# AC servo motor with position encoder and toothed belt wheel

**Who needs it, and why**
- Builders of belt-driven robot and machine axes. They want one tested unit that bolts on and drives the belt directly.
- We sell it as a catalogue component and build 6,000 a year.

**Performance**
- 771 W: 2.45 N m continuous at 3000 rpm, 7.35 N m peak, 4000 rpm at most
- Frequent starts and reversals, with no play between shaft and wheel
- Rotor inertia without the wheel: at most 3.5 kg cm²
- 390 N across the shaft at the belt, 147 N along it; 20,000 h of bearing life at 3000 rpm

**What it must fit**
- Machine plate: 110 H7 bore, four M8 threads on a 130 mm circle
- Belt: XL, 5.08 mm pitch, up to 16 mm wide, guided by the driven pulley. Its middle runs 38 mm in front of the plate; 254 mm of travel per turn
- Amplifier: three phases, 200 V, 5.3 A continuous, 15.6 A peak
- Feedback: 1500 lines a turn, index and three commutation signals, as RS-422 pairs on 5 V
- Cable plugs: MIL-DTL-5015 size 20, one 4-way and one 17-way

**Room and mass**
- At most 220 mm behind the plate and 120 mm above the shaft's axis
- Motors stand side by side at 140 mm pitch
- At most 7.5 kg with the wheel

**Environment**
- 0 to 40 °C, dust and splashes, IP44, no fan

**Cost**
- Factory cost of €240 or less

**Our shop and suppliers**
- Winding and varnishing, presses, lathes, mills, grinders, painting and clean assembly in house. Regular suppliers for mouldings, forgings, castings, extrusions, powder parts, rubber, gears, springs, circuit boards and catalogue parts.

# The design

## What the belt and the amplifier ask

With 254 mm a turn and 5.08 mm pitch, the wheel has 50 grooves and a pitch diameter of 80.85 mm. The belt then pulls with 2.45 / 0.0404 = 61 N continuously and 182 N at peak. The 390 N at the shaft also covers belt tension.

The bearings sit 55 mm and 177.5 mm behind the belt's middle. They carry 390 × 177.5 / 122.5 = 565 N in front and 175 N behind.

At 4000 rpm the encoder counts 1500 × 66.7 = 100 kHz. The sensor handles 200 kHz.

## A rotor between two limits

Torque grows with diameter² × length, and inertia with diameter⁴ × length. Inertia rules out a fat rotor, and motor length a thin one.

| Choice | Taken | Alternative | Why it loses |
|---|---|---|---|
| Stator bore | 51 mm, stack 60 mm | 61 mm, stack 42 mm | yoke and magnets alone reach 3.7 kg cm² |
| | | 41 mm, stack 93 mm | motor grows to 232 mm |
| Frame | extruded tube, two cast brackets | one die-cast housing | 1.5° of draft over 124 mm leaves 3.2 mm a side to bore away |
| Encoder | disc on the motor's shaft | complete encoder with coupling | pays for more bearings, a shaft and a coupling |
| Locating bearing | rear | front | unequal growth of shaft and frame over 122 mm shifts the disc |
| Wheel seat | 1:10 taper, key and nut | parallel seat and key | a sliding fit has play at each reversal |

Samarium-cobalt magnets 3.5 mm thick face a 1.0 mm magnetic gap: 0.5 mm of glass tape and 0.5 mm of air. They give about 1.05 × 3.5 / 4.5 = 0.82 T. The teeth and the back iron then both work near 1.6 T.

Each phase has four coils of 24 turns in series. With a fundamental of 0.99 T, the first sum is 2.12 × 96 × 0.96 × 0.99 × 0.050 × 0.060 × 5.3 A = 3.1 N m. Saturation, slot mouths and warm magnets take their share, so I carry 2.57 N m as an estimate to be tested. By the same sum, about 140 V is induced between lines at 4000 rpm, below the 200 V supply.

Inertia: yoke with the shaft inside it 1.44, magnets 1.04, balance rings 0.37, the rest about 0.25; together 3.1 kg cm². The two magnet packs are offset by half a slot against cogging.

## Holding a steel stack in aluminium

In steel, a frame of this section, about 2,700 mm² by 124 mm, would add 1.7 kg and break the 7.5 kg limit, so it is aluminium.

The stack measures 92.18 ± 0.015 mm and the frame's bore 92 H7, so the fit is 0.13 to 0.195 mm tight. Aluminium outgrows steel by about 0.001 mm per kelvin here, so the loosest fit lets go near 140 °C.

At 95 °C, 0.05 mm remains. That gives about 3.3 MPa, and 3.3 × 0.1 × 2π × 46² × 58 mm ≈ 250 N m of grip against 7.35 N m. At 0 °C the tightest fit strains the 5 mm wall to about 70,000 × 0.216 / 92 = 164 MPa. 6063-T6 yields at about 170 MPa, so the margin is thin.

Heating the frame to 160 °C opens the bore by 0.30 mm, enough to slide it over the stack to a 0.75 mm shoulder.

With the shrink fit alone, a frame hotter than 140 °C would let the stack turn, tear its live leads and leave the axis without motor braking. A 3 × 10 mm spring pin, pressed through the frame's flat top, therefore stands in the stack's keyway. At peak torque it carries 7.35 / 0.045 = 163 N, against 3.16 kN in single shear. Its hole lies inside the power pad's O-ring, and the pad keeps the pin from backing out.

## Shaft, bearings and wheel

The belt's pull stresses the 15.5 mm relief behind the seal track most. Bending there is 390 × 45.2 / 366 = 48 MPa. A notch factor of 3 for the groove's square corners makes it 145 MPa, against about 250 MPa that C45 endures in reversed bending.

A 6204 in front lasts (13,500 / 565)³ / 0.18 ≈ 76,000 h at 3000 rpm. Behind, a 6202 carries 175 N radially and 147 N of thrust plus 90 N from a wave washer. Its equivalent load is about 490 N, which gives (8,060 / 490)³ / 0.18 ≈ 25,000 h.

The washer holds the shaft at the rear end of its play, so forward thrust can only open the disc's gap. A steel plate clamps the rear outer ring through a selected shim. The front bearing's 47 mm passes the 51 mm bore, so the rotor goes in from behind as a finished unit.

At 15 N m the wheel nut pulls with about 7.5 kN. The taper then holds 0.15 × 7,500 × 0.00725 / 0.20 ≈ 41 N m by friction, besides the key.

## A disc 0.35 mm from its sensor

The brass hub stands on the rear bearing's inner ring, so its 24.15 mm length sets the gap. One set screw bears on a flat, which fixes the angle. The disc has 0.15 mm of radial float on the hub. It is centred on its tracks under a camera and glued. Two dowels, one in a hole and one in a slot, locate the sensor's board.

A resolver would need a converter to give the amplifier its line counts.

## Connectors, heat and water

The 140 mm pitch leaves 20 mm between the 120 mm flanges, so both receptacles point up. The power pad is 26.8 mm high, leaving 9.6 mm between its floor and the level of the solder cups for bending leads.

Eight fins on each side and five below carry heat away, and the flange passes some to the machine. O-rings squeezed by 23% seal the metal joints, gaskets squeezed by 20% seal the receptacles and cover, and a lip seal runs on the shaft.

## Pieces at 6,000 a year

| Piece | Material | Process | What it asks |
|---|---|---|---|
| Frame | 6063-T6 | extruded, bored, milled | constant section |
| Brackets, encoder base | A380 | die-cast, turned | draft, 0.5 mm stock |
| Encoder cover | A380 | die-cast, milled | one slide |
| Power pad | A380 | die-cast to size | tapered screw holes |
| Stator sheets | M400-50A | stamped | carbide die |
| Liners, wedges | PET | die-cut, formed hot | open U shapes |
| Shaft | C45 | turned, ground | grinding reliefs |
| Yoke | 11SMnPb30 | turned | true bore |
| Balance rings, disc hub | brass C360 | turned | plain rounds |
| Bearing plate | S355 | stamped, tapped | flat blank |
| Gaskets | NBR | die-cut | flat outline |
| Wheel | sintered steel | pressed, turned, broached | grooves straight along the axis |
| Encoder board | FR4 | etched, parts placed by machine | a dowel hole and a slot |
| Nameplate | aluminium 1050-H14 | stamped | flat blank |
| Warning label | PET | die-cut | flat outline |

Cost decides the wheel: pressing forms all 50 grooves in one stroke, while hobbing them in an aluminium blank adds an operation. Bearings, magnets, seals, screws, receptacles, code disc and photo sensor are bought.

## Building and servicing it

1. Bond the sheets, line the slots, draw in coils and wedges, lace and varnish. Shrink the frame on, press the pin into the stack's keyway and draw the phase leads out through a bushed hole.
2. Build and balance the rotor. Add both bearings, the plate and the rear bracket.
3. Feed this unit in from behind. Add the front bracket, draw up four M4 × 140 bolts and press in the seal.
4. Lay the phase leads in a turn of slack under the power receptacle, and solder them.
5. Fit encoder base, hub, disc and board. The feedback harness has a loop, so the cover lifts off while still connected.
6. Close the cover and draw the wheel on to its taper.

The shaft seal can be changed from the front once the wheel and its key are off.

## Check against the brief

| Target | Verdict |
|---|---|
| 2.45 N m at 5.3 A | to be tested; estimate 2.57 |
| 7.35 N m at 15.6 A | to be tested; estimate 7.4, almost no margin, so saturation at peak current needs a field calculation before release |
| 771 W continuous at 40 °C, no fan | to be tested; windings estimated at 100 °C on a mounting plate |
| 4000 rpm, 200 V | to be tested under load |
| Inertia 3.5 kg cm² | met, 3.1 |
| No play at the wheel | met, friction 41 N m against 7.35 N m at peak |
| Shaft loads, 20,000 h | met, about 25,000 h at the rear bearing |
| Plate, belt, plugs | met; 110 h7 pilot, four 9 mm holes on a 130 mm circle; wheel face 19 mm, middle at 38 mm; size 20 shells with 4 and 17 pins |
| Feedback signals | to be tested; the RS-422 drivers aren't in the model yet and must be added to the board |
| 220 mm behind, 120 mm above | met, 199.3 and 105.8 mm without the cable plugs; a mated plug rises past 120 mm, so the buyer must say whether the limit counts it |
| 140 mm pitch | met, 120 mm wide |
| 7.5 kg | estimate 6.65 kg, to be weighed |
| 0 to 40 °C | to be tested; at 0 °C the frame's wall is stressed to about 164 MPa, close to its yield, and the rim of the pin's hole beyond it, so the fit or the frame must change first |
| IP44 | to be tested |
| €240 | not costed; extrusion, pressed wheel, as-cast pad and shared encoder shaft serve it, but pieces and labour are still to be priced |

Weak spots, the last of them still open:
- The solid steel wheel adds about 5 kg cm², more than the rotor itself. Aluminium would add about 2, at a higher price.
- With all tolerances at their worst, I estimate that the disc's gap falls to 0.09 mm.
- The stator's fit is tight for the frame when cold and is lost if the frame overheats past 140 °C. The pin then stops the stack from turning, with 0.1 mm of play a side. At 0 °C the 8 mm strip round the pin's hole carries about 164 × 5 / 8 = 103 MPa, and the rim of the hole about three times that, 309 MPa, so a spot there yields. The earth screw's hole and two of the pad screws' holes also lie over the stack. The fit must be eased or the strip thickened, and the stress at all four holes and the hot grip worked out again.

design.py (build123d, millimetres) builds the pieces and their assembly, and ends with product, the parts list, where each made piece names the folder of its shop programs. Its other words: bodies: what moves as one, the first standing still; joins: how the copies of a body hold; joints: a tree, each at 0 in the pose drawn; cables: drawn only; order: each copy with the way it comes from, and how far; show: about six seconds of the product at work; stands: false if it is held, hung or bolted down; mounted: what a wall, door or bench holds; part_of: the larger machine; in_place: wound, tied or threaded where it sits; carries: the load of its use; yearly: how many are made in a year; spec: the ratings, loads, sizes and flows of such a product; drives: what moves each axis; tolerances: datums, sizes and fits that matter, by piece. Part 1 of 3:

FILE: design.py
"""AC servo motor, 771 W, 2.45 N m at 3000 rpm, with optical encoder and a toothed wheel on its shaft."""

import math

from build123d import *


# Names that end in _AT are stations along the shaft, counted rearward from the flange's mounting face.
# Pieces on the shaft's axis are drawn with z rearward and y up.

# Common
STOCK = 0.5  # machining stock on die castings
DRAFT, CORE_DRAFT = 1.5, 3
LEAD_IN, EDGE = 0.5, 0.3
PILOT_PLAY, SPIGOT_BAND = 0.03, [0, 0.025]  # the play comes off each spigot
GASKET_T, GASKET_GAP = 1, 0.8  # nitrile of 70 Shore A, as cut and squeezed
GASKET_HOLE = 3.2
CORD, CORD_GROOVE_W, CORD_GROOVE_DEPTH = 1.5, 2, 1.15  # O-rings
M3, M3_CLEAR, M4, M4_CLEAR = 3, 3.4, 4, 4.5
PITCH = {M3: 0.5, M4: 0.7}
PAN_HEAD = {M3: (5.5, 2), M4: (7, 2.6)}  # JIS B 1188: diameter, height
LOCK_WASHER = {M3: (5.5, 0.7), M4: (7, 1)}  # captive: diameter, thickness
PLAIN_WASHER = {M3: (7, 0.5), M4: (8, 0.8)}  # captive: diameter, thickness
CAP_HEAD = {M3: (5.5, 3, 2.5)}  # ISO 4762: diameter, height, key
PIN_D, PIN_L, PIN_OUT = 3, 10, 3  # ISO 8752 spring pins that clock the brackets; one more locks the stator
PIN_WALL, PIN_CHAMFER, PIN_SLOT = 0.6, 0.6, 0.36
PIN_CLEAR, PIN_SOCKET, PIN_HOLE = 3.1, 3.5, 7.2
DRILL_POINT = 140

# Front bracket: flange with a 110 h7 pilot and four holes on a 130 circle (IEC 60072 size FF130)
FLANGE, FLANGE_T, FLANGE_CLIP = 120, 10, 10
PILOT_D, PILOT_H = 110, 3
MOUNT_PCD, MOUNT_D = 130, 9
AXIS_HEIGHT = FLANGE / 2
SEAT_H, SEAT_RIM = 2, 1  # raised seat for the frame
FRONT_SPIGOT_D, FRONT_SPIGOT_L = 92.5, 4
FRONT_WEB_AT, FRONT_WEB_T = 5, 3.5
FRONT_POCKET_D, FRONT_RIBS = (39, 105), 8
FRONT_BOSS_D, FRONT_BOSS_AT, FRONT_THROAT_D = 54, 24.5, 28
FLANGE_RIM, FLANGE_POCKET, FLANGE_LAND, MOUNT_BOSS_D, BOLT_BOSS_D = 2.2, 5.5, 28, 14, 8  # the corners are cored from the front
RIB_T = 3
SPIGOT_WALL = 2

# Frame
FRAME_AT, FRAME_L = FLANGE_T + SEAT_H, 124
FRAME_D, FRAME_RAW_BORE = 102, 89.5
FRAME_TOP, STRIP_W = 56, 38
RIB_X = (26, 35)  # the crown of a bolt rib
RIB_FOOT, RIB_BLEND = (38, 31), 6
FIN_X, FIN_T, FIN_PITCH, SIDE_FINS = 54, 2.8, 7.6, 8
BOTTOM_FINS = 5
FIN_Y = ((SIDE_FINS - 1) * FIN_PITCH + FIN_T) / 2
BOLT_X, BOLT_Y, BOLT_L, BOLT_WAY_D = 30.5, 50.5, 140, 5  # the bolts run through to the flange
BOLTS = [(i * BOLT_X, j * BOLT_Y) for i, j in ((1, 1), (-1, 1), (-1, -1), (1, -1))]
FRAME_PIN = (30, 41.5)
SPIGOT_ROOM = 7
BRACKET_RING = 94  # bore of the O-ring in each bracket's face

# Stator: 4 poles, 24 slots
# The shrink fit holds the stack: 0.13 to 0.2 tight when cold, it grips until the frame passes 140 C. Beyond that a pin in the keyway keeps the stack from turning
STATOR_D, STATOR_BORE, STATOR_SHRINK = 92, 51, 0.18
SHEET_T, SHEETS = 0.5, 120
STACK_AT, STACK_L = 51, SHEETS * SHEET_T
STACK_END = STACK_AT + STACK_L
POLES, SLOTS, COIL_SPAN = 4, 24, 5
SLOT_ANGLE = 360 / SLOTS
TOOTH_W, SLOT_MOUTH = 3.4, 2
SLOT_LIP_R, SLOT_NECK_R, SLOT_END_R = 26.3, 27.2, 35  # the last is the centre of the round bottom
KEYWAY_W, KEYWAY_DEPTH = 3.2, 2.1  # lines the sheets up in the stacking jig, and clocks the stack in the shrinking jig
STACK_PIN_AT, STACK_PIN_TOP = 101.5, STATOR_D / 2 - KEYWAY_DEPTH + 0.2 + PIN_L  # under the power pad's spigot, inside its O-ring
LINER_T, LINER_PLAY, LINER_CUFF = 0.25, 0.02, 3
LINER_L = STACK_L + 2 * LINER_CUFF
WEDGE_T, WEDGE_NOSE_R, WEDGE_LAP = 0.35, 27.6, 3  # a U inside the liner; its round nose, about this centre, lies on both tooth tips
PAPER_T = 0.25  # between the phases' end turns
COIL_STRAIGHT, COIL_RISE, COIL_END = LINER_CUFF + 0.5, 9, 19  # heights over the stack
COIL_TIER_T, COIL_LEG_W = 4.4, 7
PHASES = {"U": (4, 36.9), "V": (2, 32.1), "W": (0, 27.3)}  # first slot, inner radius of the end turns
LEAD_SLOTS = {"U": 9, "V": 2, "W": 5}  # the phases begin 120 electrical degrees apart
LACING_D, LACES = 0.8, 12

# Rotor
YOKE_D, YOKE_BORE, YOKE_PRESS = 42, 22, 0.035
MAGNET_T, MAGNET_ARC, MAGNET_PACKS, GLUE_LINE = 3.5, 72, 2, 0.03
MAGNET_L, MAGNET_SKEW = STACK_L / MAGNET_PACKS, SLOT_ANGLE / 2  # the packs are offset against cogging
ROTOR_D = YOKE_D + 2 * MAGNET_T
BAND_T, RING_T = 0.5, 4

# Bearings, seal and bearing plate
# The rear bearing, beside the encoder, locates the shaft. The front one floats, and its wave washer holds the shaft at the rear end of its play
FRONT_BEARING, REAR_BEARING = (20, 47, 14, 4.3), (15, 35, 11, 3.2)  # 6204, 6202: bore, outside, width, a ring's wall
FRONT_BEARING_AT, REAR_BEARING_AT = 10, 134
COLLAR_AT, REAR_SEAT_AT = FRONT_BEARING_AT + FRONT_BEARING[2], REAR_BEARING_AT + REAR_BEARING[2]
JOURNAL_PRESS = 0.01  # k5
WAVE_D, WAVE_BORE, WAVE_T = 46.6, 39.2, 0.6
WAVE_H, WAVE_BITE = 2.2, 0.1  # fitted, from a free height of 3.9; drawn a little into both seats
SHIM_D, SHIM_BORE, SHIM_T = 46.9, 37, 0.2  # DIN 988, 37 x 47; keeps the wave washer off the aluminium
SHOULDER_AT = FRONT_BEARING_AT - WAVE_H - SHIM_T
PLATE_SHIM_D, PLATE_SHIM_BORE, PLATE_SHIM_T = 34.9, 25, 1  # DIN 988, 25 x 35; picked to give the plate its nip
PLATE_D, PLATE_T, PLATE_BORE, PLATE_NIP = 50, 3, 29, 0.05
PLATE_AT = REAR_BEARING_AT - PLATE_SHIM_T - PLATE_T
PLATE_PCD, PLATE_SCREW_L = 43, 20
SEAL_D, SEAL_W, SEAL_AT = 30, 7, 4.5
CLIP_T, CLIP_GROOVE_D, CLIP_GROOVE_W, CLIP_EDGE = 1.2, 19, 1.3, 1.5  # DIN 471, 20 x 1.2

# Shaft: 16 mm end with a 1:10 taper, DIN 6885 key 5 x 5 and M10 x 1.25
SHAFT_D = 16
TAPER, TAPER_AT, TAPER_L = 0.1, -18, 28
THREAD_D, THREAD_PITCH, THREAD_L, THREAD_RELIEF = 10, 1.25, 12, (8.2, 2.5)
NOSE_AT = TAPER_AT - TAPER_L - THREAD_L
STEP_AT = FRONT_BEARING_AT - CLIP_GROOVE_W - CLIP_EDGE
COLLAR_D, NECK_D, TAIL_D, TAIL_PLAY, TAIL_AT, SHAFT_END_AT = 26, 19, 10, 0.01, REAR_SEAT_AT - 0.5, 171
FLAT_AT, FLAT_L, FLAT_DEPTH = 164.5, 6, 0.5  # in line with the keyway; it clocks the disc's hub
RELIEF_W, RELIEF_DEPTH, CENTRE_D = 2, 0.25, 4
KEY_W, KEY_L, KEY_AT, KEY_FLOOR, KEY_PLAY = 5, 20, -32, 4.3, 0.3
WASHER_D, WASHER_BORE, WASHER_T, NUT_AF, NUT_H = 20, 10.5, 2, 16, 5
TAPER_BAND = [-0.015, 0.015]  # on the diameter of both cones, which are checked to ring and plug gauges: the wheel seats within 0.3 of its place

# Toothed wheel: 50 grooves for an XL belt (ISO 5294)
TEETH, BELT_PITCH, PITCH_LINE = 50, 5.08, 0.254
WHEEL_D = TEETH * BELT_PITCH / math.pi - 2 * PITCH_LINE
GROOVE_FLOOR, GROOVE_DEPTH, GROOVE_ANGLE, GROOVE_R = 1.32, 1.4, 25, 0.4
WHEEL_W, HUB_D, HUB_L, HUB_AT = 19, 35, 10, -18.5
WHEEL_L = WHEEL_W + HUB_L
WHEEL_AT = HUB_AT - WHEEL_L
WHEEL_BORE = (SHAFT_D - TAPER * (TAPER_AT - WHEEL_AT), SHAFT_D - TAPER * (TAPER_AT - HUB_AT))

# Rear bracket
REAR_AT, REAR_L, REAR_D = FRAME_AT + FRAME_L, 12.5, 101
LUG_T, LUG_RIM, LUG_WEB_Y = 5.5, 0.8, 48.5
REAR_SPIGOT_D, REAR_SPIGOT_L = 90.5, 3
LUG_BLEND = 2
REAR_WALL, REAR_BOSS_D, REAR_SCREW_BOSS_D, PLATE_BOSS_D = 3.5, 41, 6, 6.5
REAR_BOSS_L, REAR_SEAT = REAR_AT - PLATE_AT - PLATE_T - PLATE_NIP, REAR_SEAT_AT - REAR_AT
REAR_DECK_D, REAR_RELIEF_D, REAR_RELIEF = 57, 29, 0.5  # the ribs stand level with the boss this far out; the relief clears the inner ring

# Encoder base
BASE_AT, BASE_T, BASE_D = REAR_AT + REAR_L, 10.5, 80
BASE_WALL, BASE_PILOT_D, BASE_PILOT_L, BASE_BORE = 3.5, 22, 2.5, 19
BASE_PCD, BASE_SCREW_ANGLE, BASE_SCREW_L = 48, 20, 18
BASE_PIN = (0, 33.5)
BASE_RING, BASE_POCKET_D, BASE_THREAD = 74, 71.6, 7.8  # bore of its O-ring; the cover screws end blind
POST_XY, POST_D, POST_H, POST_THREAD, BOARD_SCREW_L = 16.5, 6, 15.5, 6.5, 8
DOWELS = [(22.5, -8), (-22.5, 2)]  # locate the board, in a hole and a slot, and let it go on one way only
DOWEL_D, DOWEL_L, DOWEL_IN, DOWEL_PRESS, DOWEL_PLAY, DOWEL_SLOT = 2.5, 8, 5, 0.02, 0.05, 3.2  # ISO 2338
DOWEL_POST_H, DOWEL_CORE = POST_H - 0.5, 2.3
TRACK_R, LAMP_D, LAMP_HOLE, LAMP_BOSS_D, LAMP_BOSS_H = 15.5, 5, 5.1, 8.5, 5
LAMP_WIRE_R, LAMP_WIRE_HOLE, LAMP_LEGS = 24, 4, 2.54
LAMP_BUSH = (LAMP_WIRE_HOLE, 2.7, 4, 6, 1)  # hole, bore, length, flange and its thickness

# Encoder disc, sensor and board
BOARD_AT, BOARD_T, BOARD_HALF, BOARD_DIAGONAL, BOARD_HOLE = BASE_AT + BASE_T + POST_H, 1.6, 26, 27.5, 3.2
SENSOR = (11, 8, 4)
DISC_D, DISC_BORE, DISC_T, DISC_GAP = 38, 13, 1, 0.35
DISC_AT = BOARD_AT - SENSOR[2] - DISC_GAP - DISC_T
DISC_HUB_D, DISC_PILOT_L, DISC_FLOAT = 18, 1.5, 0.15  # the float is room to centre the disc on its tracks
DISC_HUB_L = DISC_AT - REAR_SEAT_AT  # the hub stands on the rear bearing's inner ring, so that its length sets the gap
SET_SCREWS_R = {90: (TAIL_D - TAIL_PLAY) / 2 - FLAT_DEPTH, 0: (TAIL_D - TAIL_PLAY) / 2}  # angle, and where the tip bears: on the flat, on the round
SET_SCREW_L = 4
SOCKET, SOCKET_WALL, SOCKET_Y, PLUG_H = (17.9, 5, 6.5), 0.5, 20.5, 7  # JST PHD, 2 x 8
LAMP_SOCKET, LAMP_SOCKET_XY, LAMP_PINS = (5.9, 4.5, 6), (-8.5, -22), [(-1, 0.55), (1, 0.55)]  # JST PH, 2 pins
BOARD_NOTCH = (3, 1.7)  # half width and depth, for the lamp's wires
SOCKET_PITCH, SOCKET_FLOOR, PLUG_GRIP = 2, 1.5, 0.04
SOCKET_PIN_D, SOCKET_PIN_HOLE, SOCKET_PIN_L, SOCKET_LEG, CRIMP_D, WIRES = 0.65, 0.75, 3.5, 3, 1.3, 15

# Encoder cover
COVER_AT, COVER_L = BASE_AT + BASE_T + GASKET_GAP, 39.5
COVER_HALF, COVER_DIAGONAL, COVER_DRAFT = 30.5, 37, 1
FOOT_HALF, FOOT_DIAGONAL, FOOT_H = 31.2, 37.3, 3
COVER_WALL, COVER_END, COVER_BOSS_D = 2.7, 3, 7.6
COVER_SCREW_XY, COVER_SCREW_L, NOTCH_W = 23, 45, 7
BLOCK_W, BLOCK_TOP, BLOCK_STOCK, BLOCK_THREAD = 40.4, 63, 1.2, 8.5
BLOCK_ROOM, BLOCK_BOSS_D, WELL_D = 34, 5.6, 32  # room behind the receptacles

# Power pad
PAD_AT, PAD_W, PAD_H, PAD_CLIP = 114.5, 42, 26.8, 2.5
PAD_PLINTH, PAD_LEDGE, PAD_CREASE, PAD_DRAFTS = 6, 0.5, 17, (3, 1)  # draft below and above the crease
PAD_SPIGOT_D, PAD_SPIGOT_L, PAD_THROAT_D, PAD_FLOOR, PAD_HOLE = 30, 1.5, 25, 3, 3.6
PAD_SEAT_D, PAD_SEAT_DEPTH, PAD_THREAD, PAD_SCREW_L = 30.4, 2, 9.5, 40
PAD_RING, PAD_GROOVE_D = 31, 34.4  # an O-ring seals the pad, whose bare foot is earthed on the frame
LEAD_HOLE_D, LEAD_HOLE_AT, POWER_WIRE_D = 8, 118, 1.5
LEAD_BUSH = (LEAD_HOLE_D, 6.2, 10, 12, 1.5)  # hole, bore, length, flange and its thickness
EARTH_X, EARTH_AT, EARTH_SCREW_L = 5, 108.3, 8
LUG_D, LUG_HOLE, LUG_SHEET, LUG_L, LUG_BARREL = 8, 4.3, 0.75, 11, (3.3, 4.8)  # crimp ring terminal M4

# Receptacles: MIL-DTL-5015 box mount, shell size 20, 1 1/4-18 UNEF
SHELL_W, SHELL_T, SHELL_HOLES, SHELL_HOLE_D = 38.1, 3.2, 29.4, 3.2
BARREL_D, BARREL_L, BARREL_BORE, BARREL_PITCH, BARREL_THREADS = 31.75, 19, 26.4, 25.4 / 18, 11
SHELL_TAIL_D, SHELL_TAIL_L, INSERT_D, INSERT_TOP = 25.4, 8, 22.5, 7.5
CONTACT_TIP, CONTACT_CUP, SHELL_SCREW_L = 18, 15, 12
HOLD_H, HOLD_OUT = 2, 0.4  # hold the insert in the shell, and each contact in the insert
POWER_PIN_D, POWER_PIN_R = 2.4, 5.8
POWER_PIN_ANGLES = {"A": -45, "B": -135, "C": 135, "D": 45}  # clockwise from the key
SIGNAL_PIN_D, SIGNAL_RINGS = 1.6, ((8.6, 12), (4, 5))  # radius, count
SHELL_GASKET_W, SHELL_GASKET_BORE = 39, 31
POWER_Z = FRAME_TOP + PAD_H + GASKET_GAP
SIGNAL_Z, SIGNAL_AT = BLOCK_TOP + GASKET_GAP, COVER_AT + COVER_L / 2

# Plates
NAMEPLATE, NAMEPLATE_AT = (24, 35, 0.3), 58
LABEL, LABEL_Z, LABEL_R = (32, 37, 0.2), 22, 1.5


def polar(radius, angle):
    return radius * math.cos(math.radians(angle)), radius * math.sin(math.radians(angle))


def ring_of(radius, count, start=0):
    return [polar(radius, start + 360 * k / count) for k in range(count)]


def square_of(half):
    return [(half, half), (-half, half), (-half, -half), (half, -half)]


def lean(height, angle=DRAFT):
    return height * math.tan(math.radians(angle))


MOUNT_HOLES = ring_of(MOUNT_PCD / 2, 4, 45)
PLATE_SCREWS = ring_of(PLATE_PCD / 2, 4, BASE_SCREW_ANGLE + 45)
BASE_SCREWS = ring_of(BASE_PCD / 2, 4, BASE_SCREW_ANGLE)
POSTS, COVER_SCREWS, SHELL_SCREWS = square_of(POST_XY), square_of(COVER_SCREW_XY), square_of(SHELL_HOLES / 2)
POWER_PINS = [polar(POWER_PIN_R, angle) for angle in POWER_PIN_ANGLES.values()]
SIGNAL_PINS = [p for radius, count in SIGNAL_RINGS for p in ring_of(radius, count)[::-1]]  # A to T, clockwise from the key
SOCKET_PINS = [((column - 3.5) * SOCKET_PITCH, (0.5 - row) * SOCKET_PITCH) for column in range(8) for row in range(2)]
LAMP_PADS = [(LAMP_SOCKET_XY[0] + x, LAMP_SOCKET_XY[1] + y) for x, y in LAMP_PINS]
DOWEL_LINE = math.degrees(math.atan2(DOWELS[0][1] - DOWELS[1][1], DOWELS[0][0] - DOWELS[1][0]))
ON_BASE = (Align.CENTER, Align.CENTER, Align.MIN)
UNDER_TOP = (Align.CENTER, Align.CENTER, Align.MAX)


def outline(points):
    """A closed outline through (x, y) or (x, y, corner radius)."""
    with BuildSketch() as sketch:
        with BuildLine():
            Polyline(*[p[:2] for p in points], close=True)
        make_face()
        for p in points:
            if len(p) > 2:
                fillet(sketch.vertices().sort_by_distance((*p[:2], 0))[0], p[2])
    face = sketch.sketch.face()
    return face if face.normal_at().Z > 0 else -face


def turned(points):
    """The half section of a round body, through (radius, z) or (radius, z, corner radius)."""
    return Plane.XZ * outline(points)


def sleeve(outer, bore, length, edge=LEAD_IN):
    """The half section of a ring with broken edges."""
    a, b = bore / 2, outer / 2
    return turned([(a + edge, 0), (b - edge, 0), (b, edge), (b, length - edge), (b - edge, length), (a + edge, length), (a, length - edge), (a, edge)])


def octagon(half, diagonal, corner):
    side = diagonal * math.sqrt(2) - half
    quarter = [(half, side), (side, half)]
    points = quarter + [(-x, y) for x, y in quarter[::-1]]
    return [(x, y, corner) for x, y in points + [(-x, -y) for x, y in points]]


def rib_corners(rim=0):
    """The upper right bolt rib, from the inner side over the crown to the outer foot."""
    return [(RIB_X[0] - rim, RIB_FOOT[1]), (RIB_X[0] - rim, FRAME_TOP + rim), (RIB_X[1] + rim, FRAME_TOP + rim), (RIB_FOOT[0] + rim, RIB_FOOT[1])]


def four_ribs(rim=0, *corner):
    return [outline([(i * x, j * y, *corner) for x, y in rib_corners(rim)]) for i in (1, -1) for j in (1, -1)]


def blind_hole(d, depth, core=None, extra=0):
    """A hole that runs down from z = 0. A tapped one is drilled at its core size, extra deeper than its thread."""
    r = (core or d) / 2
    floor = [(d / 2, -depth), (r, -depth), (r, -depth - extra)] if core else [(r, -depth)]
    with BuildPart() as hole:
        revolve(turned([(0, 0), (d / 2, 0), *floor, (0, -depth - extra - lean(r, 90 - DRILL_POINT / 2))]), Axis.Z)
    return hole.part


def tapped_hole(d, depth):
    return blind_hole(d, depth, d - PITCH[d], 2 * PITCH[d])


def ring_groove(bore):
    """The groove of an O-ring, down from a face at z = 0."""
    with BuildPart() as groove:
        with BuildSketch():
            Circle((bore + CORD + CORD_GROOVE_W) / 2)
            Circle((bore + CORD - CORD_GROOVE_W) / 2, mode=Mode.SUBTRACT)
        extrude(amount=-CORD_GROOVE_DEPTH)
    return groove.part


def pocket_outlines(inner_d, outer_d, ribs, start, bosses=(), lobes=(), fingers=()):
    """The pockets of a ribbed ring. Bosses stand at (x, y), d across; lobes reach in from the rim, and fingers out from the hub."""
    with BuildSketch() as sketch:
        Circle(outer_d / 2)
        Circle(inner_d / 2, mode=Mode.SUBTRACT)
        with PolarLocations(outer_d / 2, ribs, start):
            Rectangle(outer_d, RIB_T, mode=Mode.SUBTRACT)
        for x, y, d in bosses:
            with Locations((x, y)):
                Circle(d / 2, mode=Mode.SUBTRACT)
        for x, y, d in lobes:
            with Locations((2 * x, 2 * y)):
                SlotCenterPoint((0, 0), (x, y), d, mode=Mode.SUBTRACT)
        for x, y, d in fingers:
            SlotCenterPoint((0, 0), (x, y), d, mode=Mode.SUBTRACT)
        corners = [v for face in sketch.faces() for v in face.vertices() if is_corner(face, v)]
        fillet(corners, 1.6)
    return sketch.sketch.faces()


def is_corner(face, vertex):
    ways = [e.tangent_at(t) for e in face.edges() for t in (0, 1) if (e.position_at(t) - Vector(vertex)).length < 1e-5]
    return abs(ways[0].dot(ways[1])) < 0.999


def drafted(face, mouth, floor, angle=CORE_DRAFT, corner=1):
    """A pocket or a raised shape that narrows from z = mouth to z = floor, with a round edge at that end."""
    way = math.copysign(1, floor - mouth)
    with BuildPart() as body:
        extrude(Pos(0, 0, mouth) * face, amount=abs(floor - mouth), dir=(0, 0, way))
        draft(body.faces().sort_by(Axis.Z)[1:-1], Plane((0, 0, mouth), z_dir=(0, 0, way)), angle)
        fillet(body.faces().sort_by(Axis.Z)[-1 if way > 0 else 0].edges(), corner)
    return body.part


def boss(d, foot, top, draft=2, root=0.8):
    """A cast boss, d across at its top, with a fillet at its foot."""
    r = d / 2 + lean(top - foot, draft)
    with BuildPart() as part:
        revolve(turned([(0, foot - 1), (r + 1.2 * root, foot - 1), (r + 1.2 * root, foot), (r, foot, root), (d / 2, top), (0, top)]), Axis.Z)
    return part.part


# ---- Housing


def frame_section():
    with BuildSketch() as section:
        Circle(FRAME_D / 2)
        Rectangle(STRIP_W, FRAME_TOP, align=(Align.CENTER, Align.MIN))
        add(four_ribs())
        with GridLocations(0, FIN_PITCH, 1, SIDE_FINS):
            Rectangle(2 * FIN_X, FIN_T)
        with GridLocations(FIN_PITCH, 0, BOTTOM_FINS, 1):
            Rectangle(FIN_T, FRAME_TOP, align=(Align.CENTER, Align.MAX))
        fillet([v for v in section.vertices() if RIB_X[1] + 1 < abs(v.X) < RIB_FOOT[0] and abs(v.Y) > RIB_FOOT[1]], RIB_BLEND)
        fillet([v for v in section.vertices() if is_corner(section.face(), v)], 0.8)
        Circle(FRAME_RAW_BORE / 2, mode=Mode.SUBTRACT)
        with Locations(*BOLTS):
            Circle(BOLT_WAY_D / 2, mode=Mode.SUBTRACT)
    return section.sketch


def frame_bore():
    """(radius, z): the front spigot's seat, the stator's seat up to its shoulder, and the rear spigot's seat."""
    front, stator, rear, shoulder = FRONT_SPIGOT_D / 2, STATOR_D / 2, REAR_SPIGOT_D / 2, STACK_END - FRAME_AT
    return [(front + LEAD_IN, 0), (front, LEAD_IN), (front, STACK_AT - FRAME_AT - SPIGOT_ROOM), (stator, STACK_AT - FRAME_AT - SPIGOT_ROOM + 2),
            (stator, shoulder - RELIEF_W), (stator + RELIEF_DEPTH, shoulder - RELIEF_W), (stator + RELIEF_DEPTH, shoulder),
            (rear, shoulder), (rear, FRAME_L - LEAD_IN), (rear + LEAD_IN, FRAME_L)]


def make_frame():
    top = Plane((0, FRAME_TOP, PAD_AT - FRAME_AT), x_dir=(-1, 0, 0), z_dir=(0, 1, 0))
    with BuildPart() as frame:
        extrude(frame_section(), amount=FRAME_L)
        revolve(turned([(0, 0), *frame_bore(), (0, FRAME_L)]), Axis.Z, mode=Mode.SUBTRACT)
        with Locations(Location((*FRAME_PIN, 0), (180, 0, 0)), Location((*FRAME_PIN, FRAME_L))):
            add(blind_hole(PIN_D, PIN_HOLE), mode=Mode.SUBTRACT)
        with Locations(top):
            Cylinder(PAD_SEAT_D / 2, PAD_SEAT_DEPTH, align=UNDER_TOP, mode=Mode.SUBTRACT)
            Cylinder(PAD_GROOVE_D / 2, CORD_GROOVE_DEPTH, align=UNDER_TOP, mode=Mode.SUBTRACT)
            with Locations((0, LEAD_HOLE_AT - PAD_AT)):
                Hole(LEAD_HOLE_D / 2, FRAME_TOP)
            with Locations((0, STACK_PIN_AT - PAD_AT)):
                Hole(PIN_D / 2, FRAME_TOP)
            with Locations(*SHELL_SCREWS):
                add(tapped_hole(M3, PAD_THREAD), mode=Mode.SUBTRACT)
            with Locations((EARTH_X, EARTH_AT - PAD_AT)):
                Hole(M4 / 2, FRAME_TOP)
    return frame.part


def flange_pockets():
    with BuildSketch() as pockets:
        Rectangle(FLANGE - 2 * FLANGE_RIM, FLANGE - 2 * FLANGE_RIM)
        chamfer(pockets.vertices(), FLANGE_CLIP - FLANGE_RIM / 2)
        Circle(PILOT_D / 2 + 3 * STOCK, mode=Mode.SUBTRACT)
        for turn in (0, 90):
            Rectangle(FLANGE, FLANGE_LAND, rotation=turn, mode=Mode.SUBTRACT)
        for places, d in ((MOUNT_HOLES, MOUNT_BOSS_D), (BOLTS, BOLT_BOSS_D)):
            for place in places:
                SlotCenterPoint((0, 0), place, d, mode=Mode.SUBTRACT)
        fillet([v for face in pockets.faces() for v in face.vertices() if is_corner(face, v)], 1.2)
    return pockets.faces()


def front_pins():
    """The cores of the mounting holes and of the bolts' threads."""
    with BuildPart() as pins:
        for places, d, top in ((MOUNT_HOLES, MOUNT_D - STOCK, FLANGE_T), (BOLTS, M4 - PITCH[M4] - 0.1, FRAME_AT + STOCK)):
            with Locations(*[(x, y, -STOCK) for x, y in places]):
                Cone(d / 2, d / 2 - lean(top + STOCK), top + STOCK, align=ON_BASE)
    return pins.solids()


def front_casting():
    nose, seat, spigot, crown = -PILOT_H - STOCK, FRAME_AT + STOCK, FRAME_AT + FRONT_SPIGOT_L, FRONT_BOSS_AT + STOCK
    floor, rim = FRONT_WEB_AT + FRONT_WEB_T, FRONT_SPIGOT_D / 2 - SPIGOT_WALL
    bore, shoulder, seal = FRONT_BEARING[1] / 2 - STOCK, SHOULDER_AT + STOCK, SEAL_D / 2 - STOCK
    with BuildPart() as casting:
        with BuildSketch(Plane.XY.offset(-STOCK)) as flange:
            Rectangle(FLANGE, FLANGE)
            chamfer(flange.vertices(), FLANGE_CLIP)
            fillet(flange.vertices(), 2.5)
        extrude(amount=FLANGE_T + STOCK, taper=DRAFT)
        fillet(casting.faces().sort_by(Axis.Z)[-1].edges(), 0.8)
        with BuildSketch(Plane.XY.offset(FLANGE_T)) as raised:
            Circle(FRAME_D / 2 + SEAT_RIM)
            Rectangle(2 * (FIN_X + SEAT_RIM), 2 * (FIN_Y + SEAT_RIM))
            Rectangle(2 * RIB_X[0], 2 * (FRAME_TOP + SEAT_RIM))
            add(four_ribs(SEAT_RIM))
            fillet([v for v in raised.vertices() if is_corner(raised.face(), v)], 1.5)
        extrude(amount=SEAT_H + STOCK, taper=12)
        fillet(casting.faces().filter_by(Plane.XY).sort_by(Axis.Z)[1].inner_wires()[0].edges(), 0.6)
        revolve(turned([(0, nose), (PILOT_D / 2 + STOCK, nose), (PILOT_D / 2 + 1.5 * STOCK, -STOCK, 0.6), (PILOT_D / 2 + 2, -STOCK), (PILOT_D / 2 + 2, 0),
                        (FRAME_D / 2, 0), (FRAME_D / 2, seat), (FRONT_SPIGOT_D / 2 + 1.5 * STOCK, seat, 0.8), (FRONT_SPIGOT_D / 2 + STOCK, spigot + STOCK), (0, spigot + STOCK)]), Axis.Z)
        # Inside: the bearing boss stands free in a ring-shaped room
        revolve(turned([(0, floor), (rim - lean(spigot - floor, CORE_DRAFT), floor, 1.5), (rim, spigot + STOCK), (0, spigot + STOCK)]), Axis.Z, mode=Mode.SUBTRACT)
        add(boss(FRONT_BOSS_D, floor, crown, root=1))
        revolve(turned([(0, shoulder), (bore - lean(crown - shoulder, 2.5), shoulder, 0.8), (bore, crown), (0, crown)]), Axis.Z, mode=Mode.SUBTRACT)
        # Front: ribbed pockets and the seal's bore
        revolve(turned([(0, nose), (seal, nose), (seal - lean(SEAL_AT - STOCK - nose, 3.5), SEAL_AT - STOCK, 0.8), (0, SEAL_AT - STOCK)]), Axis.Z, mode=Mode.SUBTRACT)
        for pocket in pocket_outlines(*FRONT_POCKET_D, FRONT_RIBS, 180 / FRONT_RIBS):
            add(drafted(pocket, nose, FRONT_WEB_AT, 3.5), mode=Mode.SUBTRACT)
        for pocket in flange_pockets():
            add(drafted(pocket, -STOCK, FLANGE_POCKET, 4, 0.6), mode=Mode.SUBTRACT)
        add(front_pins(), mode=Mode.SUBTRACT)
    return casting.part


def front_inner_cut():
    """(radius, z) of the turned bearing seat, from the boss's end to the throat."""
    bore = FRONT_BEARING[1] / 2
    return [(bore + LEAD_IN, FRONT_BOSS_AT), (bore, FRONT_BOSS_AT - LEAD_IN), (bore, SHOULDER_AT), (FRONT_THROAT_D / 2, SHOULDER_AT)]


def make_front_bracket():
    spigot, end, far = (FRONT_SPIGOT_D - PILOT_PLAY) / 2, FRAME_AT + FRONT_SPIGOT_L, FLANGE
    past_boss, beyond = FRONT_BOSS_D / 2 + 3, FRONT_BOSS_AT + 1
    with BuildPart() as bracket:
        add(front_casting())
        revolve(turned([(far, FRAME_AT), (spigot, FRAME_AT), (spigot, end - LEAD_IN), (spigot - LEAD_IN, end), (past_boss, end),
                        (past_boss, FRONT_BOSS_AT), *front_inner_cut(), (FRONT_THROAT_D / 2, SEAL_AT), (SEAL_D / 2, SEAL_AT),
                        (SEAL_D / 2, -PILOT_H + 0.8), (SEAL_D / 2 + 0.3, -PILOT_H), (PILOT_D / 2 - LEAD_IN, -PILOT_H), (PILOT_D / 2, LEAD_IN - PILOT_H),
                        (PILOT_D / 2, 0), (far, 0), (far, -FLANGE_T), (0, -FLANGE_T), (0, beyond), (far, beyond)]), Axis.Z, mode=Mode.SUBTRACT)
        with Locations((0, 0, FRAME_AT)):
            add(ring_groove(BRACKET_RING), mode=Mode.SUBTRACT)
        with Locations(*[(x, y, FLANGE_T) for x, y in MOUNT_HOLES]):
            CounterSinkHole(MOUNT_D / 2, MOUNT_D / 2 + LEAD_IN, counter_sink_angle=90)
        with Locations(*BOLTS):
            Hole(M4 / 2)
        with Locations((*FRAME_PIN, FRAME_AT)):
            add(blind_hole(PIN_CLEAR, PIN_SOCKET), mode=Mode.SUBTRACT)
    return bracket.part


def rear_casting():
    back, nose, lip, floor = REAR_L + STOCK, -REAR_BOSS_L - STOCK, -REAR_SPIGOT_L - STOCK, REAR_L - REAR_WALL
    rim, hub, bore, seat = REAR_SPIGOT_D / 2 - SPIGOT_WALL, REAR_BOSS_D / 2, REAR_BEARING[1] / 2 - STOCK, REAR_SEAT - STOCK
    with BuildPart() as casting:
        revolve(turned([(0, nose), (REAR_DECK_D / 2, nose), (REAR_DECK_D / 2 + 2, 1, 1.5), (rim - 2, 1, 1.5), (rim + 0.3, lip),
                        (REAR_SPIGOT_D / 2 + STOCK, lip), (REAR_SPIGOT_D / 2 + 1.5 * STOCK, -STOCK, 0.8), (REAR_D / 2, -STOCK),
                        (REAR_D / 2 - lean(REAR_L + 2 * STOCK), back, 1.5), (0, back)]), Axis.Z)
        web = outline([(x, y, 1) for x, y in ((BOLT_X, LUG_WEB_Y), (-BOLT_X, LUG_WEB_Y), (-BOLT_X, -LUG_WEB_Y), (BOLT_X, -LUG_WEB_Y))])
        with BuildPart(mode=Mode.PRIVATE) as lugs:
            add([drafted(face, -STOCK, LUG_T, CORE_DRAFT, 0.5) for face in four_ribs(LUG_RIM, 1.5)])
            add(drafted(web, -STOCK, LUG_T - 0.7, CORE_DRAFT, 0.5))
            Cylinder(REAR_SPIGOT_D / 2 + 2, 2 * REAR_L, mode=Mode.SUBTRACT)
        with BuildPart(mode=Mode.PRIVATE) as blends:
            add([drafted(face, -STOCK, LUG_T + 2 * LUG_BLEND, CORE_DRAFT, 0.5) for face in four_ribs(LUG_RIM - 0.6, 1.5)])
            wall, high = REAR_D / 2 - lean(LUG_T + STOCK), LUG_T + 1.5 * LUG_BLEND
            revolve(turned([(wall - 1, 1), (wall + 3, 1), (wall + 3, LUG_T), (wall - 0.1, LUG_T, LUG_BLEND), (wall - 0.2, high), (wall - 1, high)]), Axis.Z, mode=Mode.INTERSECT)
        add([lugs.part, blends.part])
        revolve(turned([(0, seat), (bore - lean(seat - nose, 2.5), seat, 0.8), (bore, nose), (0, nose)]), Axis.Z, mode=Mode.SUBTRACT)
        bosses, fingers = [(x, y, PLATE_BOSS_D) for x, y in PLATE_SCREWS], [(x, y, REAR_SCREW_BOSS_D) for x, y in BASE_SCREWS]
        for pocket in pocket_outlines(2 * hub, 2 * rim, 4, BASE_SCREW_ANGLE, bosses, fingers=fingers):
            add(drafted(pocket, lip - STOCK, floor, 2.7), mode=Mode.SUBTRACT)
    return casting.part


def rear_inner_cut():
    """(radius, z) of the bearing's seat and of the bore that centres the encoder."""
    bore, relief, pilot = REAR_BEARING[1] / 2, REAR_RELIEF_D / 2, BASE_PILOT_D / 2
    return [(bore + LEAD_IN, -REAR_BOSS_L), (bore, LEAD_IN - REAR_BOSS_L), (bore, REAR_SEAT), (relief, REAR_SEAT), (relief, REAR_SEAT + REAR_RELIEF),
            (pilot, REAR_SEAT + REAR_RELIEF), (pilot, REAR_L - LEAD_IN), (pilot + LEAD_IN, REAR_L)]


def make_rear_bracket():
    spigot, far = (REAR_SPIGOT_D - PILOT_PLAY) / 2, REAR_D
    with BuildPart() as bracket:
        add(rear_casting())
        revolve(turned([(far, 0), (spigot, 0), (spigot, LEAD_IN - REAR_SPIGOT_L), (spigot - LEAD_IN, -REAR_SPIGOT_L), (REAR_DECK_D / 2 + 3, -REAR_SPIGOT_L),
                        (REAR_DECK_D / 2 + 3, -REAR_BOSS_L), *rear_inner_cut(), (far, REAR_L), (far, REAR_L + 1), (0, REAR_L + 1), (0, -REAR_L), (far, -REAR_L)]),
                Axis.Z, mode=Mode.SUBTRACT)
        add(ring_groove(BRACKET_RING), rotation=(180, 0, 0), mode=Mode.SUBTRACT)
        with Locations(*BOLTS):
            Hole(M4_CLEAR / 2)
        with Locations(Location((*FRAME_PIN, 0), (180, 0, 0))):
            add(blind_hole(PIN_CLEAR, PIN_SOCKET), mode=Mode.SUBTRACT)
        with Locations(*[(x, y, REAR_L) for x, y in BASE_SCREWS]):
            add(tapped_hole(M3, BASE_SCREW_L - BASE_T), mode=Mode.SUBTRACT)
        with Locations(*PLATE_SCREWS):
            Hole(M3_CLEAR / 2)
        with Locations(BASE_PIN):
            Hole(PIN_CLEAR / 2)
    return bracket.part


def pad_pin():
    """The core of a screw hole."""
    with BuildPart() as pin:
        Cone(PAD_HOLE / 2 + lean(PAD_H, 2), PAD_HOLE / 2, PAD_H, align=ON_BASE)
    return pin.part


def pad_outline(width):
    with BuildSketch() as square:
        Rectangle(width, width)
        chamfer(square.vertices(), PAD_CLIP)
        fillet(square.vertices(), 2)
    return square.sketch


def make_power_pad():
    spigot, throat = PAD_SPIGOT_D / 2, PAD_THROAT_D / 2
    with BuildPart() as pad:
        extrude(pad_outline(PAD_W), amount=PAD_PLINTH, taper=DRAFT)
        extrude(Pos(0, 0, PAD_PLINTH) * pad_outline(PAD_W - 2 * (lean(PAD_PLINTH) + PAD_LEDGE)), amount=PAD_CREASE - PAD_PLINTH, taper=PAD_DRAFTS[0])
        extrude(pad.faces().sort_by(Axis.Z)[-1], amount=PAD_H - PAD_CREASE, taper=PAD_DRAFTS[1])
        revolve(turned([(0, 1), (spigot + 1, 1), (spigot + 1, 0), (spigot, 0, 0.5), (spigot - 0.1, LEAD_IN - PAD_SPIGOT_L), (spigot - LEAD_IN, -PAD_SPIGOT_L), (0, -PAD_SPIGOT_L)]), Axis.Z)
        revolve(turned([(0, -PAD_SPIGOT_L), (throat + 0.15, -PAD_SPIGOT_L), (throat, 0), (throat + 0.2, PAD_FLOOR, 0.8),
                        (WELL_D / 2 - lean(PAD_H - PAD_FLOOR, 2), PAD_FLOOR, 1), (WELL_D / 2, PAD_H), (0, PAD_H)]), Axis.Z, mode=Mode.SUBTRACT)
        with Locations(*SHELL_SCREWS):
            add(pad_pin(), mode=Mode.SUBTRACT)
    return pad.part


def make_shell_gasket():
    with BuildPart() as gasket:
        with BuildSketch():
            RectangleRounded(SHELL_GASKET_W, SHELL_GASKET_W, 4)
            Circle(SHELL_GASKET_BORE / 2, mode=Mode.SUBTRACT)
            with Locations(*SHELL_SCREWS):
                Circle(GASKET_HOLE / 2, mode=Mode.SUBTRACT)
        extrude(amount=GASKET_T)
    return gasket.part


def make_nameplate():
    with BuildPart() as plate:
        with BuildSketch():
            RectangleRounded(*NAMEPLATE[:2], LABEL_R)
        extrude(amount=NAMEPLATE[2])
    return plate.part


def make_warning_label():
    with BuildPart() as label:
        with BuildSketch():
            RectangleRounded(*LABEL[:2], LABEL_R)
        extrude(amount=LABEL[2])
    return label.part


def make_bearing_plate():
    with BuildPart() as plate:
        with BuildSketch():
            Circle(PLATE_D / 2)
            Circle(PLATE_BORE / 2, mode=Mode.SUBTRACT)
            with Locations(*PLATE_SCREWS):
                Circle(M3 / 2, mode=Mode.SUBTRACT)
        extrude(amount=PLATE_T)
    return plate.part


# ---- Stator


def slot_half_width(x):
    """Half the width of a slot between parallel teeth, x from the axis along the slot's middle."""
    return lean(x, SLOT_ANGLE / 2) - TOOTH_W / 2 / math.cos(math.radians(SLOT_ANGLE / 2))


def slot_radius(centre):
    """Of the circle about x = centre that touches both teeth."""
    return slot_half_width(centre) * math.cos(math.radians(SLOT_ANGLE / 2))


LINER_FROM = SLOT_NECK_R + LINER_PLAY  # up under the tooth tips
WEDGE_END, WEDGE_INSET = LINER_FROM + WEDGE_LAP, 2 * LINER_PLAY + LINER_T


def slot_room(inset, start, centre=SLOT_END_R):
    """The room in a slot that lies along x, less inset at its walls, from x = start to a round end about x = centre."""
    r = slot_radius(centre) - inset
    dx, dy = polar(r, 90 + SLOT_ANGLE / 2)
    near = slot_half_width(start) - inset / math.cos(math.radians(SLOT_ANGLE / 2))
    with BuildSketch() as room:
        with BuildLine():
            Polyline((centre + dx, dy), (start, near), (start, -near), (centre + dx, -dy))
            ThreePointArc((centre + dx, -dy), (centre + math.copysign(r, centre - start), 0), (centre + dx, dy))
        make_face()
    return room.sketch


def slot_outline():
    neck, mouth, inside = slot_half_width(SLOT_NECK_R), SLOT_MOUTH / 2, STATOR_BORE / 2 - 1
    with BuildSketch() as slot:
        add(slot_room(0, SLOT_NECK_R))
        add(outline([(inside, mouth), (SLOT_LIP_R, mouth), (SLOT_NECK_R, neck), (SLOT_NECK_R, -neck), (SLOT_LIP_R, -mouth), (inside, -mouth)]))
    return slot.sketch


def make_stator_lamination():
    with BuildPart() as sheet:
        with BuildSketch():
            Circle((STATOR_D + STATOR_SHRINK) / 2)
            Circle(STATOR_BORE / 2, mode=Mode.SUBTRACT)
            with PolarLocations(0, SLOTS, SLOT_ANGLE / 2):
                add(slot_outline(), mode=Mode.SUBTRACT)
            with Locations((0, STATOR_D / 2)):
                RectangleRounded(KEYWAY_W, 2 * KEYWAY_DEPTH, 0.4, mode=Mode.SUBTRACT)
        extrude(amount=SHEET_T)
    return sheet.part


def make_slot_liner():
    with BuildPart() as liner:
        with BuildSketch():
            add(slot_room(LINER_PLAY, LINER_FROM))
            add(slot_room(LINER_PLAY + LINER_T, LINER_FROM - 1), mode=Mode.SUBTRACT)
        extrude(amount=LINER_L)
    return liner.part


def make_slot_wedge():
    with BuildPart() as wedge:
        with BuildSketch():
            add(slot_room(WEDGE_INSET, WEDGE_END, WEDGE_NOSE_R))
            add(slot_room(WEDGE_INSET + WEDGE_T, WEDGE_END + 1, WEDGE_NOSE_R), mode=Mode.SUBTRACT)
        extrude(amount=LINER_L)
    return wedge.part


def phase_paper(phase):
    """One turn of tape on the inner side of a phase's end turns; z = 0 is their middle."""
    # Its ends lap
    outer = PHASES[phase][1] - LINER_PLAY
    with BuildPart() as paper:
        Cylinder(outer, COIL_END - COIL_RISE)
        Hole(outer - PAPER_T)
    return paper.part


def make_outer_phase_paper():
    return phase_paper("U")


def make_inner_phase_paper():
    return phase_paper("V")


def coil_side(tier):
    """The wires in one slot, and their rise at both ends to the phase's tier; z = 0 is the middle of the stack."""
    straight, rise = STACK_L / 2 + COIL_STRAIGHT, STACK_L / 2 + COIL_RISE
    start, end = WEDGE_NOSE_R, SLOT_END_R + slot_radius(SLOT_END_R) - WEDGE_INSET
    with BuildPart() as side:
        with BuildSketch():
            add(slot_room(WEDGE_INSET, WEDGE_END + LINER_PLAY))
            add(slot_room(WEDGE_INSET + WEDGE_T + LINER_PLAY, WEDGE_END + 1, WEDGE_NOSE_R))
        extrude(amount=straight, both=True)
        for way in (1, -1):
            with BuildSketch(Plane.XY.offset(way * straight)):
                with Locations(((start + end) / 2, 0)):
                    RectangleRounded(end - start - 1, 3, 1.2)
            with BuildSketch(Plane.XY.offset(way * rise)):
                with Locations((tier + COIL_TIER_T / 2 - 0.1, 0)):
                    RectangleRounded(COIL_TIER_T - 0.5, COIL_LEG_W - 1, 1.2)
            loft()
    return side.part


def end_turn(tier):
    """The arch of one coil over its span, centred on x."""
    middle, height = tier + COIL_TIER_T / 2, COIL_END - COIL_RISE
    sweep = COIL_SPAN * SLOT_ANGLE + math.degrees(COIL_LEG_W / middle)
    with BuildPart() as arch:
        with BuildSketch(Plane.XZ.rotated((0, 0, -sweep / 2))):
            with Locations((middle, STACK_L / 2 + COIL_RISE + height / 2)):
                Rectangle(COIL_TIER_T, height)
        revolve(axis=Axis.Z, revolution_arc=sweep)
        fillet(arch.edges().filter_by(GeomType.LINE).group_by(Axis.Z)[-1], 7)
        fillet([e for e in arch.edges() if e.center().Z > STACK_L / 2 + COIL_RISE + 0.1 and abs(e.length - COIL_TIER_T) > 0.01], 1.6)
    return arch.part


def phase_winding(phase):
    """Four coils of 24 turns in series, wound in alternate senses."""
    # Drawn as the envelope of the wires
    first, tier = PHASES[phase]
    start, middle = (first + 0.5) * SLOT_ANGLE, tier + COIL_TIER_T / 2
    side, arch = coil_side(tier), end_turn(tier)
    with BuildPart() as winding:
        for angle in (start, start + COIL_SPAN * SLOT_ANGLE):
            with PolarLocations(0, POLES, angle):
                add(side)
        with PolarLocations(0, POLES, start + COIL_SPAN * SLOT_ANGLE / 2):
            add(arch)
            add(arch.rotate(Axis.X, 180))
        with Locations((0, 0, STACK_L / 2 + COIL_RISE + 1.5)):  # jumpers from coil to coil
            with Locations(*[Rot(0, 0, start + (COIL_SPAN + 0.5) * SLOT_ANGLE + k * 360 / POLES) * Pos(middle, 0) for k in range(POLES - 1)]):
                Cylinder(0.8, 8, rotation=(90, 0, 0))
    return winding.part


def make_winding_u():
    return phase_winding("U")


def make_winding_v():
    return phase_winding("V")


def make_winding_w():
    return phase_winding("W")


def make_lacing():
    """One turn of cord round the end turns; z = 0 is their middle."""
    inner, outer = PHASES["W"][1], PHASES["U"][1] + COIL_TIER_T
    wide, high = outer - inner + 0.1, COIL_END - COIL_RISE + 0.05
    with BuildPart() as cord:
        with BuildSketch(Plane.XZ):
            with Locations(((inner + outer) / 2, 0)):
                RectangleRounded(wide + 2 * LACING_D, high + 2 * LACING_D, 1)
                Rectangle(wide, high, mode=Mode.SUBTRACT)
        extrude(amount=LACING_D / 2, both=True)
    return cord.part


# ---- Rotor

FRONT_JOURNAL, REAR_JOURNAL = FRONT_BEARING[0] + JOURNAL_PRESS, REAR_BEARING[0] + JOURNAL_PRESS
YOKE_SEAT, YOKE_SEAT_AT, YOKE_SEAT_END = YOKE_BORE + YOKE_PRESS, STACK_AT - RING_T, STACK_END + RING_T + 1
TAPER_END_AT, TAPER_END_D = TAPER_AT - TAPER_L, SHAFT_D - TAPER * TAPER_L
# Grooves: diameter, front wall, width
FRONT_GROOVES = [(THREAD_RELIEF[0], TAPER_END_AT - THREAD_RELIEF[1], THREAD_RELIEF[1]), (SHAFT_D - 2 * RELIEF_DEPTH, STEP_AT - RELIEF_W, RELIEF_W),
                 (CLIP_GROOVE_D, FRONT_BEARING_AT - CLIP_GROOVE_W, CLIP_GROOVE_W), (FRONT_BEARING[0] - 2 * RELIEF_DEPTH, COLLAR_AT - RELIEF_W, RELIEF_W)]
REAR_GROOVES = [(YOKE_BORE - 2 * RELIEF_DEPTH, YOKE_SEAT_AT, RELIEF_W), (REAR_BEARING[0] - 2 * RELIEF_DEPTH, REAR_BEARING_AT, RELIEF_W),
                (TAIL_D - 2 * RELIEF_DEPTH, TAIL_AT, RELIEF_W)]

def shaft_front(stock=0):
    """(radius, station) from the nose to the collar; stock is left on what is ground."""
    thread, journal = THREAD_D / 2, FRONT_JOURNAL / 2 + stock
    return [(thread - 0.9, NOSE_AT), (thread, NOSE_AT + 0.9), (thread, TAPER_END_AT), (TAPER_END_D / 2 + stock, TAPER_END_AT), (SHAFT_D / 2 + stock, TAPER_AT),
            (SHAFT_D / 2 + stock, STEP_AT), (journal - LEAD_IN, STEP_AT), (journal, STEP_AT + LEAD_IN), (journal, COLLAR_AT),
            (COLLAR_D / 2 - 0.3, COLLAR_AT), (COLLAR_D / 2, COLLAR_AT + 0.3)]


def shaft_rear(stock=0):
    """(radius, station) from the tail to the collar."""
    tail, journal, seat = (TAIL_D - TAIL_PLAY) / 2 + stock, REAR_JOURNAL / 2 + stock, YOKE_SEAT / 2 + stock
    return [(tail - LEAD_IN, SHAFT_END_AT), (tail, SHAFT_END_AT - LEAD_IN), (tail, TAIL_AT), (journal - LEAD_IN, TAIL_AT), (journal, TAIL_AT - LEAD_IN),
            (journal, REAR_BEARING_AT), (NECK_D / 2, REAR_BEARING_AT), (NECK_D / 2, YOKE_SEAT_END + 1), (seat - stock - LEAD_IN, YOKE_SEAT_END + 1), (seat, YOKE_SEAT_END),
            (seat, YOKE_SEAT_AT), (COLLAR_D / 2 - 0.3, YOKE_SEAT_AT), (COLLAR_D / 2, YOKE_SEAT_AT - 0.3)]


def make_shaft():
    centre = lean(CENTRE_D / 2, 60)
    with BuildPart() as shaft:
        revolve(turned([(0, NOSE_AT + centre), (CENTRE_D / 2, NOSE_AT), *shaft_front(), *shaft_rear()[::-1], (CENTRE_D / 2, SHAFT_END_AT), (0, SHAFT_END_AT - centre)]), Axis.Z)
        for d, start, width in FRONT_GROOVES + REAR_GROOVES:
            revolve(turned([(d / 2, start), (COLLAR_D, start), (COLLAR_D, start + width), (d / 2, start + width)]), Axis.Z, mode=Mode.SUBTRACT)
        with BuildSketch(Plane((0, KEY_FLOOR, KEY_AT), x_dir=(0, 0, 1), z_dir=(0, 1, 0))):
            SlotOverall(KEY_L, KEY_W)
        extrude(amount=KEY_W, mode=Mode.SUBTRACT)
        with Locations((0, SET_SCREWS_R[90], FLAT_AT)):
            Box(TAIL_D, TAIL_D, FLAT_L, align=(Align.CENTER, Align.MIN, Align.CENTER), mode=Mode.SUBTRACT)
    return shaft.part


def make_rotor_yoke():
    with BuildPart() as yoke:
        revolve(sleeve(YOKE_D, YOKE_BORE, STACK_L), Axis.Z)
    return yoke.part


def make_balance_ring():
    # The holes that balancing drills differ from rotor to rotor and are left out
    with BuildPart() as ring:
        revolve(sleeve(ROTOR_D, YOKE_BORE, RING_T, EDGE), Axis.Z)
    return ring.part


def make_magnet():
    inner = YOKE_D / 2 + GLUE_LINE
    with BuildPart() as magnet:
        with BuildSketch(Plane.XZ.rotated((0, 0, -MAGNET_ARC / 2))):
            with Locations((inner, 0)):
                Rectangle(ROTOR_D / 2 - inner, MAGNET_L, align=(Align.MIN, Align.MIN))
        revolve(axis=Axis.Z, revolution_arc=MAGNET_ARC)
    return magnet.part


def make_retaining_band():
    with BuildPart() as band:
        with BuildSketch():
            Circle(ROTOR_D / 2 + BAND_T)
            Circle(ROTOR_D / 2 + GLUE_LINE, mode=Mode.SUBTRACT)
        extrude(amount=STACK_L + RING_T)
    return band.part


def wheel_section():
    floor, flare = WHEEL_D / 2 - GROOVE_DEPTH, GROOVE_FLOOR / 2 + lean(2 * GROOVE_DEPTH, GROOVE_ANGLE)
    groove = outline([(floor, -GROOVE_FLOOR / 2), (floor + 2 * GROOVE_DEPTH, -flare), (floor + 2 * GROOVE_DEPTH, flare), (floor, GROOVE_FLOOR / 2)])
    with BuildSketch() as section:
        Circle(WHEEL_D / 2)
        with PolarLocations(0, TEETH):
            add(groove, mode=Mode.SUBTRACT)
        fillet(section.vertices(), GROOVE_R)
    return section.sketch


def make_toothed_wheel():
    rim, hub, small, large = WHEEL_D / 2, HUB_D / 2, WHEEL_BORE[0] / 2, WHEEL_BORE[1] / 2
    with BuildPart() as wheel:
        extrude(wheel_section(), amount=WHEEL_L)
        revolve(turned([(small, 0), (rim - EDGE, 0), (rim + 1, EDGE + 1), (rim + 1, WHEEL_W - EDGE - 1), (rim - EDGE, WHEEL_W), (hub, WHEEL_W, 0.4), (hub, WHEEL_L - EDGE),
                        (hub - EDGE, WHEEL_L), (large + EDGE, WHEEL_L), (large - TAPER * EDGE / 2, WHEEL_L - EDGE)]), Axis.Z, mode=Mode.INTERSECT)
        with BuildSketch():
            Rectangle(KEY_FLOOR + KEY_W + KEY_PLAY, KEY_W, align=(Align.MIN, Align.CENTER))  # keyway
        extrude(amount=WHEEL_L, mode=Mode.SUBTRACT)
    return wheel.part


# ---- Encoder


def base_pin():
    """The core of the hole that the shaft passes."""
    nose, r = -BASE_PILOT_L - STOCK, BASE_BORE / 2 - 0.2
    with BuildPart() as pin:
        revolve(turned([(0, nose), (r, nose), (r - lean(BASE_T - nose, 2.6), BASE_T), (0, BASE_T)]), Axis.Z)
    return pin.part


def base_casting():
    nose, pilot, floor = -BASE_PILOT_L - STOCK, BASE_PILOT_D / 2 + STOCK, BASE_T - BASE_WALL
    with BuildPart() as casting:
        revolve(turned([(0, nose), (pilot - 0.2, nose), (pilot, -STOCK), (BASE_D / 2, -STOCK), (BASE_D / 2 - lean(BASE_T + STOCK), BASE_T, 0.8), (0, BASE_T)]), Axis.Z)
        add(base_pin(), mode=Mode.SUBTRACT)
        lobes = [(x, y, 7) for x, y in (*COVER_SCREWS, BASE_PIN)]
        for pocket in pocket_outlines(2 * pilot + 0.4, BASE_POCKET_D, 4, BASE_SCREW_ANGLE, [(x, y, 7.5) for x, y in BASE_SCREWS], lobes):
            add(drafted(pocket, -STOCK, floor, 3.5, 0.8), mode=Mode.SUBTRACT)
        with Locations(*POSTS):
            add(boss(POST_D, BASE_T, BASE_T + POST_H + STOCK, DRAFT))
        with Locations(*DOWELS):
            add(boss(POST_D, BASE_T, BASE_T + DOWEL_POST_H, DRAFT))
        with Locations((0, -TRACK_R)):
            add(boss(LAMP_BOSS_D, BASE_T, BASE_T + LAMP_BOSS_H, CORE_DRAFT))
            add(drafted(Face(Wire.make_circle(LAMP_HOLE / 2 - 0.3)), BASE_T + LAMP_BOSS_H, floor + 1.5, 4, 0.6), mode=Mode.SUBTRACT)
    return casting.part


def make_encoder_base():
    pilot, bore, posts = (BASE_PILOT_D - PILOT_PLAY) / 2, BASE_BORE / 2, BASE_T + POST_H
    with BuildPart() as base:
        add(base_casting())
        revolve(turned([(BASE_D, 0), (pilot, 0), (pilot, LEAD_IN - BASE_PILOT_L), (pilot - LEAD_IN, -BASE_PILOT_L), (bore, -BASE_PILOT_L), (bore, posts),
                        (BASE_D, posts), (BASE_D, posts + 1), (0, posts + 1), (0, -BASE_T), (BASE_D, -BASE_T)]), Axis.Z, mode=Mode.SUBTRACT)
        with Locations(*BASE_SCREWS):
            Hole(M3_CLEAR / 2)
        add(ring_groove(BASE_RING), rotation=(180, 0, 0), mode=Mode.SUBTRACT)
        with Locations(*[(x, y, BASE_T) for x, y in COVER_SCREWS]):
            add(tapped_hole(M3, BASE_THREAD), mode=Mode.SUBTRACT)
        with Locations(*[(x, y, posts) for x, y in POSTS]):
            add(tapped_hole(M3, POST_THREAD), mode=Mode.SUBTRACT)
        with Locations(*[(x, y, BASE_T + DOWEL_POST_H) for x, y in DOWELS]):
            add(blind_hole(DOWEL_D - DOWEL_PRESS, DOWEL_IN + 0.5, DOWEL_CORE, 1), mode=Mode.SUBTRACT)
        with Locations((0, -TRACK_R)):
            Hole(LAMP_HOLE / 2)
        with Locations((0, -LAMP_WIRE_R)):
            Hole(LAMP_WIRE_HOLE / 2)
        with Locations(Location((*BASE_PIN, 0), (180, 0, 0))):
            add(blind_hole(PIN_D, PIN_HOLE), mode=Mode.SUBTRACT)
    return base.part


def square_room(half, screw_xy, boss_d):
    """A square opening with a boss round the screw in each corner."""
    with BuildSketch() as room:
        Rectangle(2 * half, 2 * half)
        with Locations(*square_of(1.5 * screw_xy)):
            RectangleRounded(screw_xy + boss_d, screw_xy + boss_d, boss_d / 2, mode=Mode.SUBTRACT)
        fillet([v for v in room.vertices() if is_corner(room.face(), v)], 2)
    return room.sketch.face()


def cover_room(boss_d):
    return square_room(COVER_HALF - COVER_WALL, COVER_SCREW_XY, boss_d)


def cover_core():
    return drafted(cover_room(COVER_BOSS_D), -STOCK, COVER_L - COVER_END, DRAFT)


def cover_well():
    """The room behind the feedback receptacle, formed by a slide."""
    top, low = BLOCK_TOP + BLOCK_STOCK + 0.5, COVER_HALF - COVER_WALL - 2
    with BuildPart() as well:
        with Locations(Plane((0, 0, COVER_L / 2), x_dir=(-1, 0, 0), z_dir=(0, 1, 0))):
            add(drafted(square_room(BLOCK_ROOM / 2, SHELL_HOLES / 2, BLOCK_BOSS_D), top, low, DRAFT, 0.5))
    return well.part
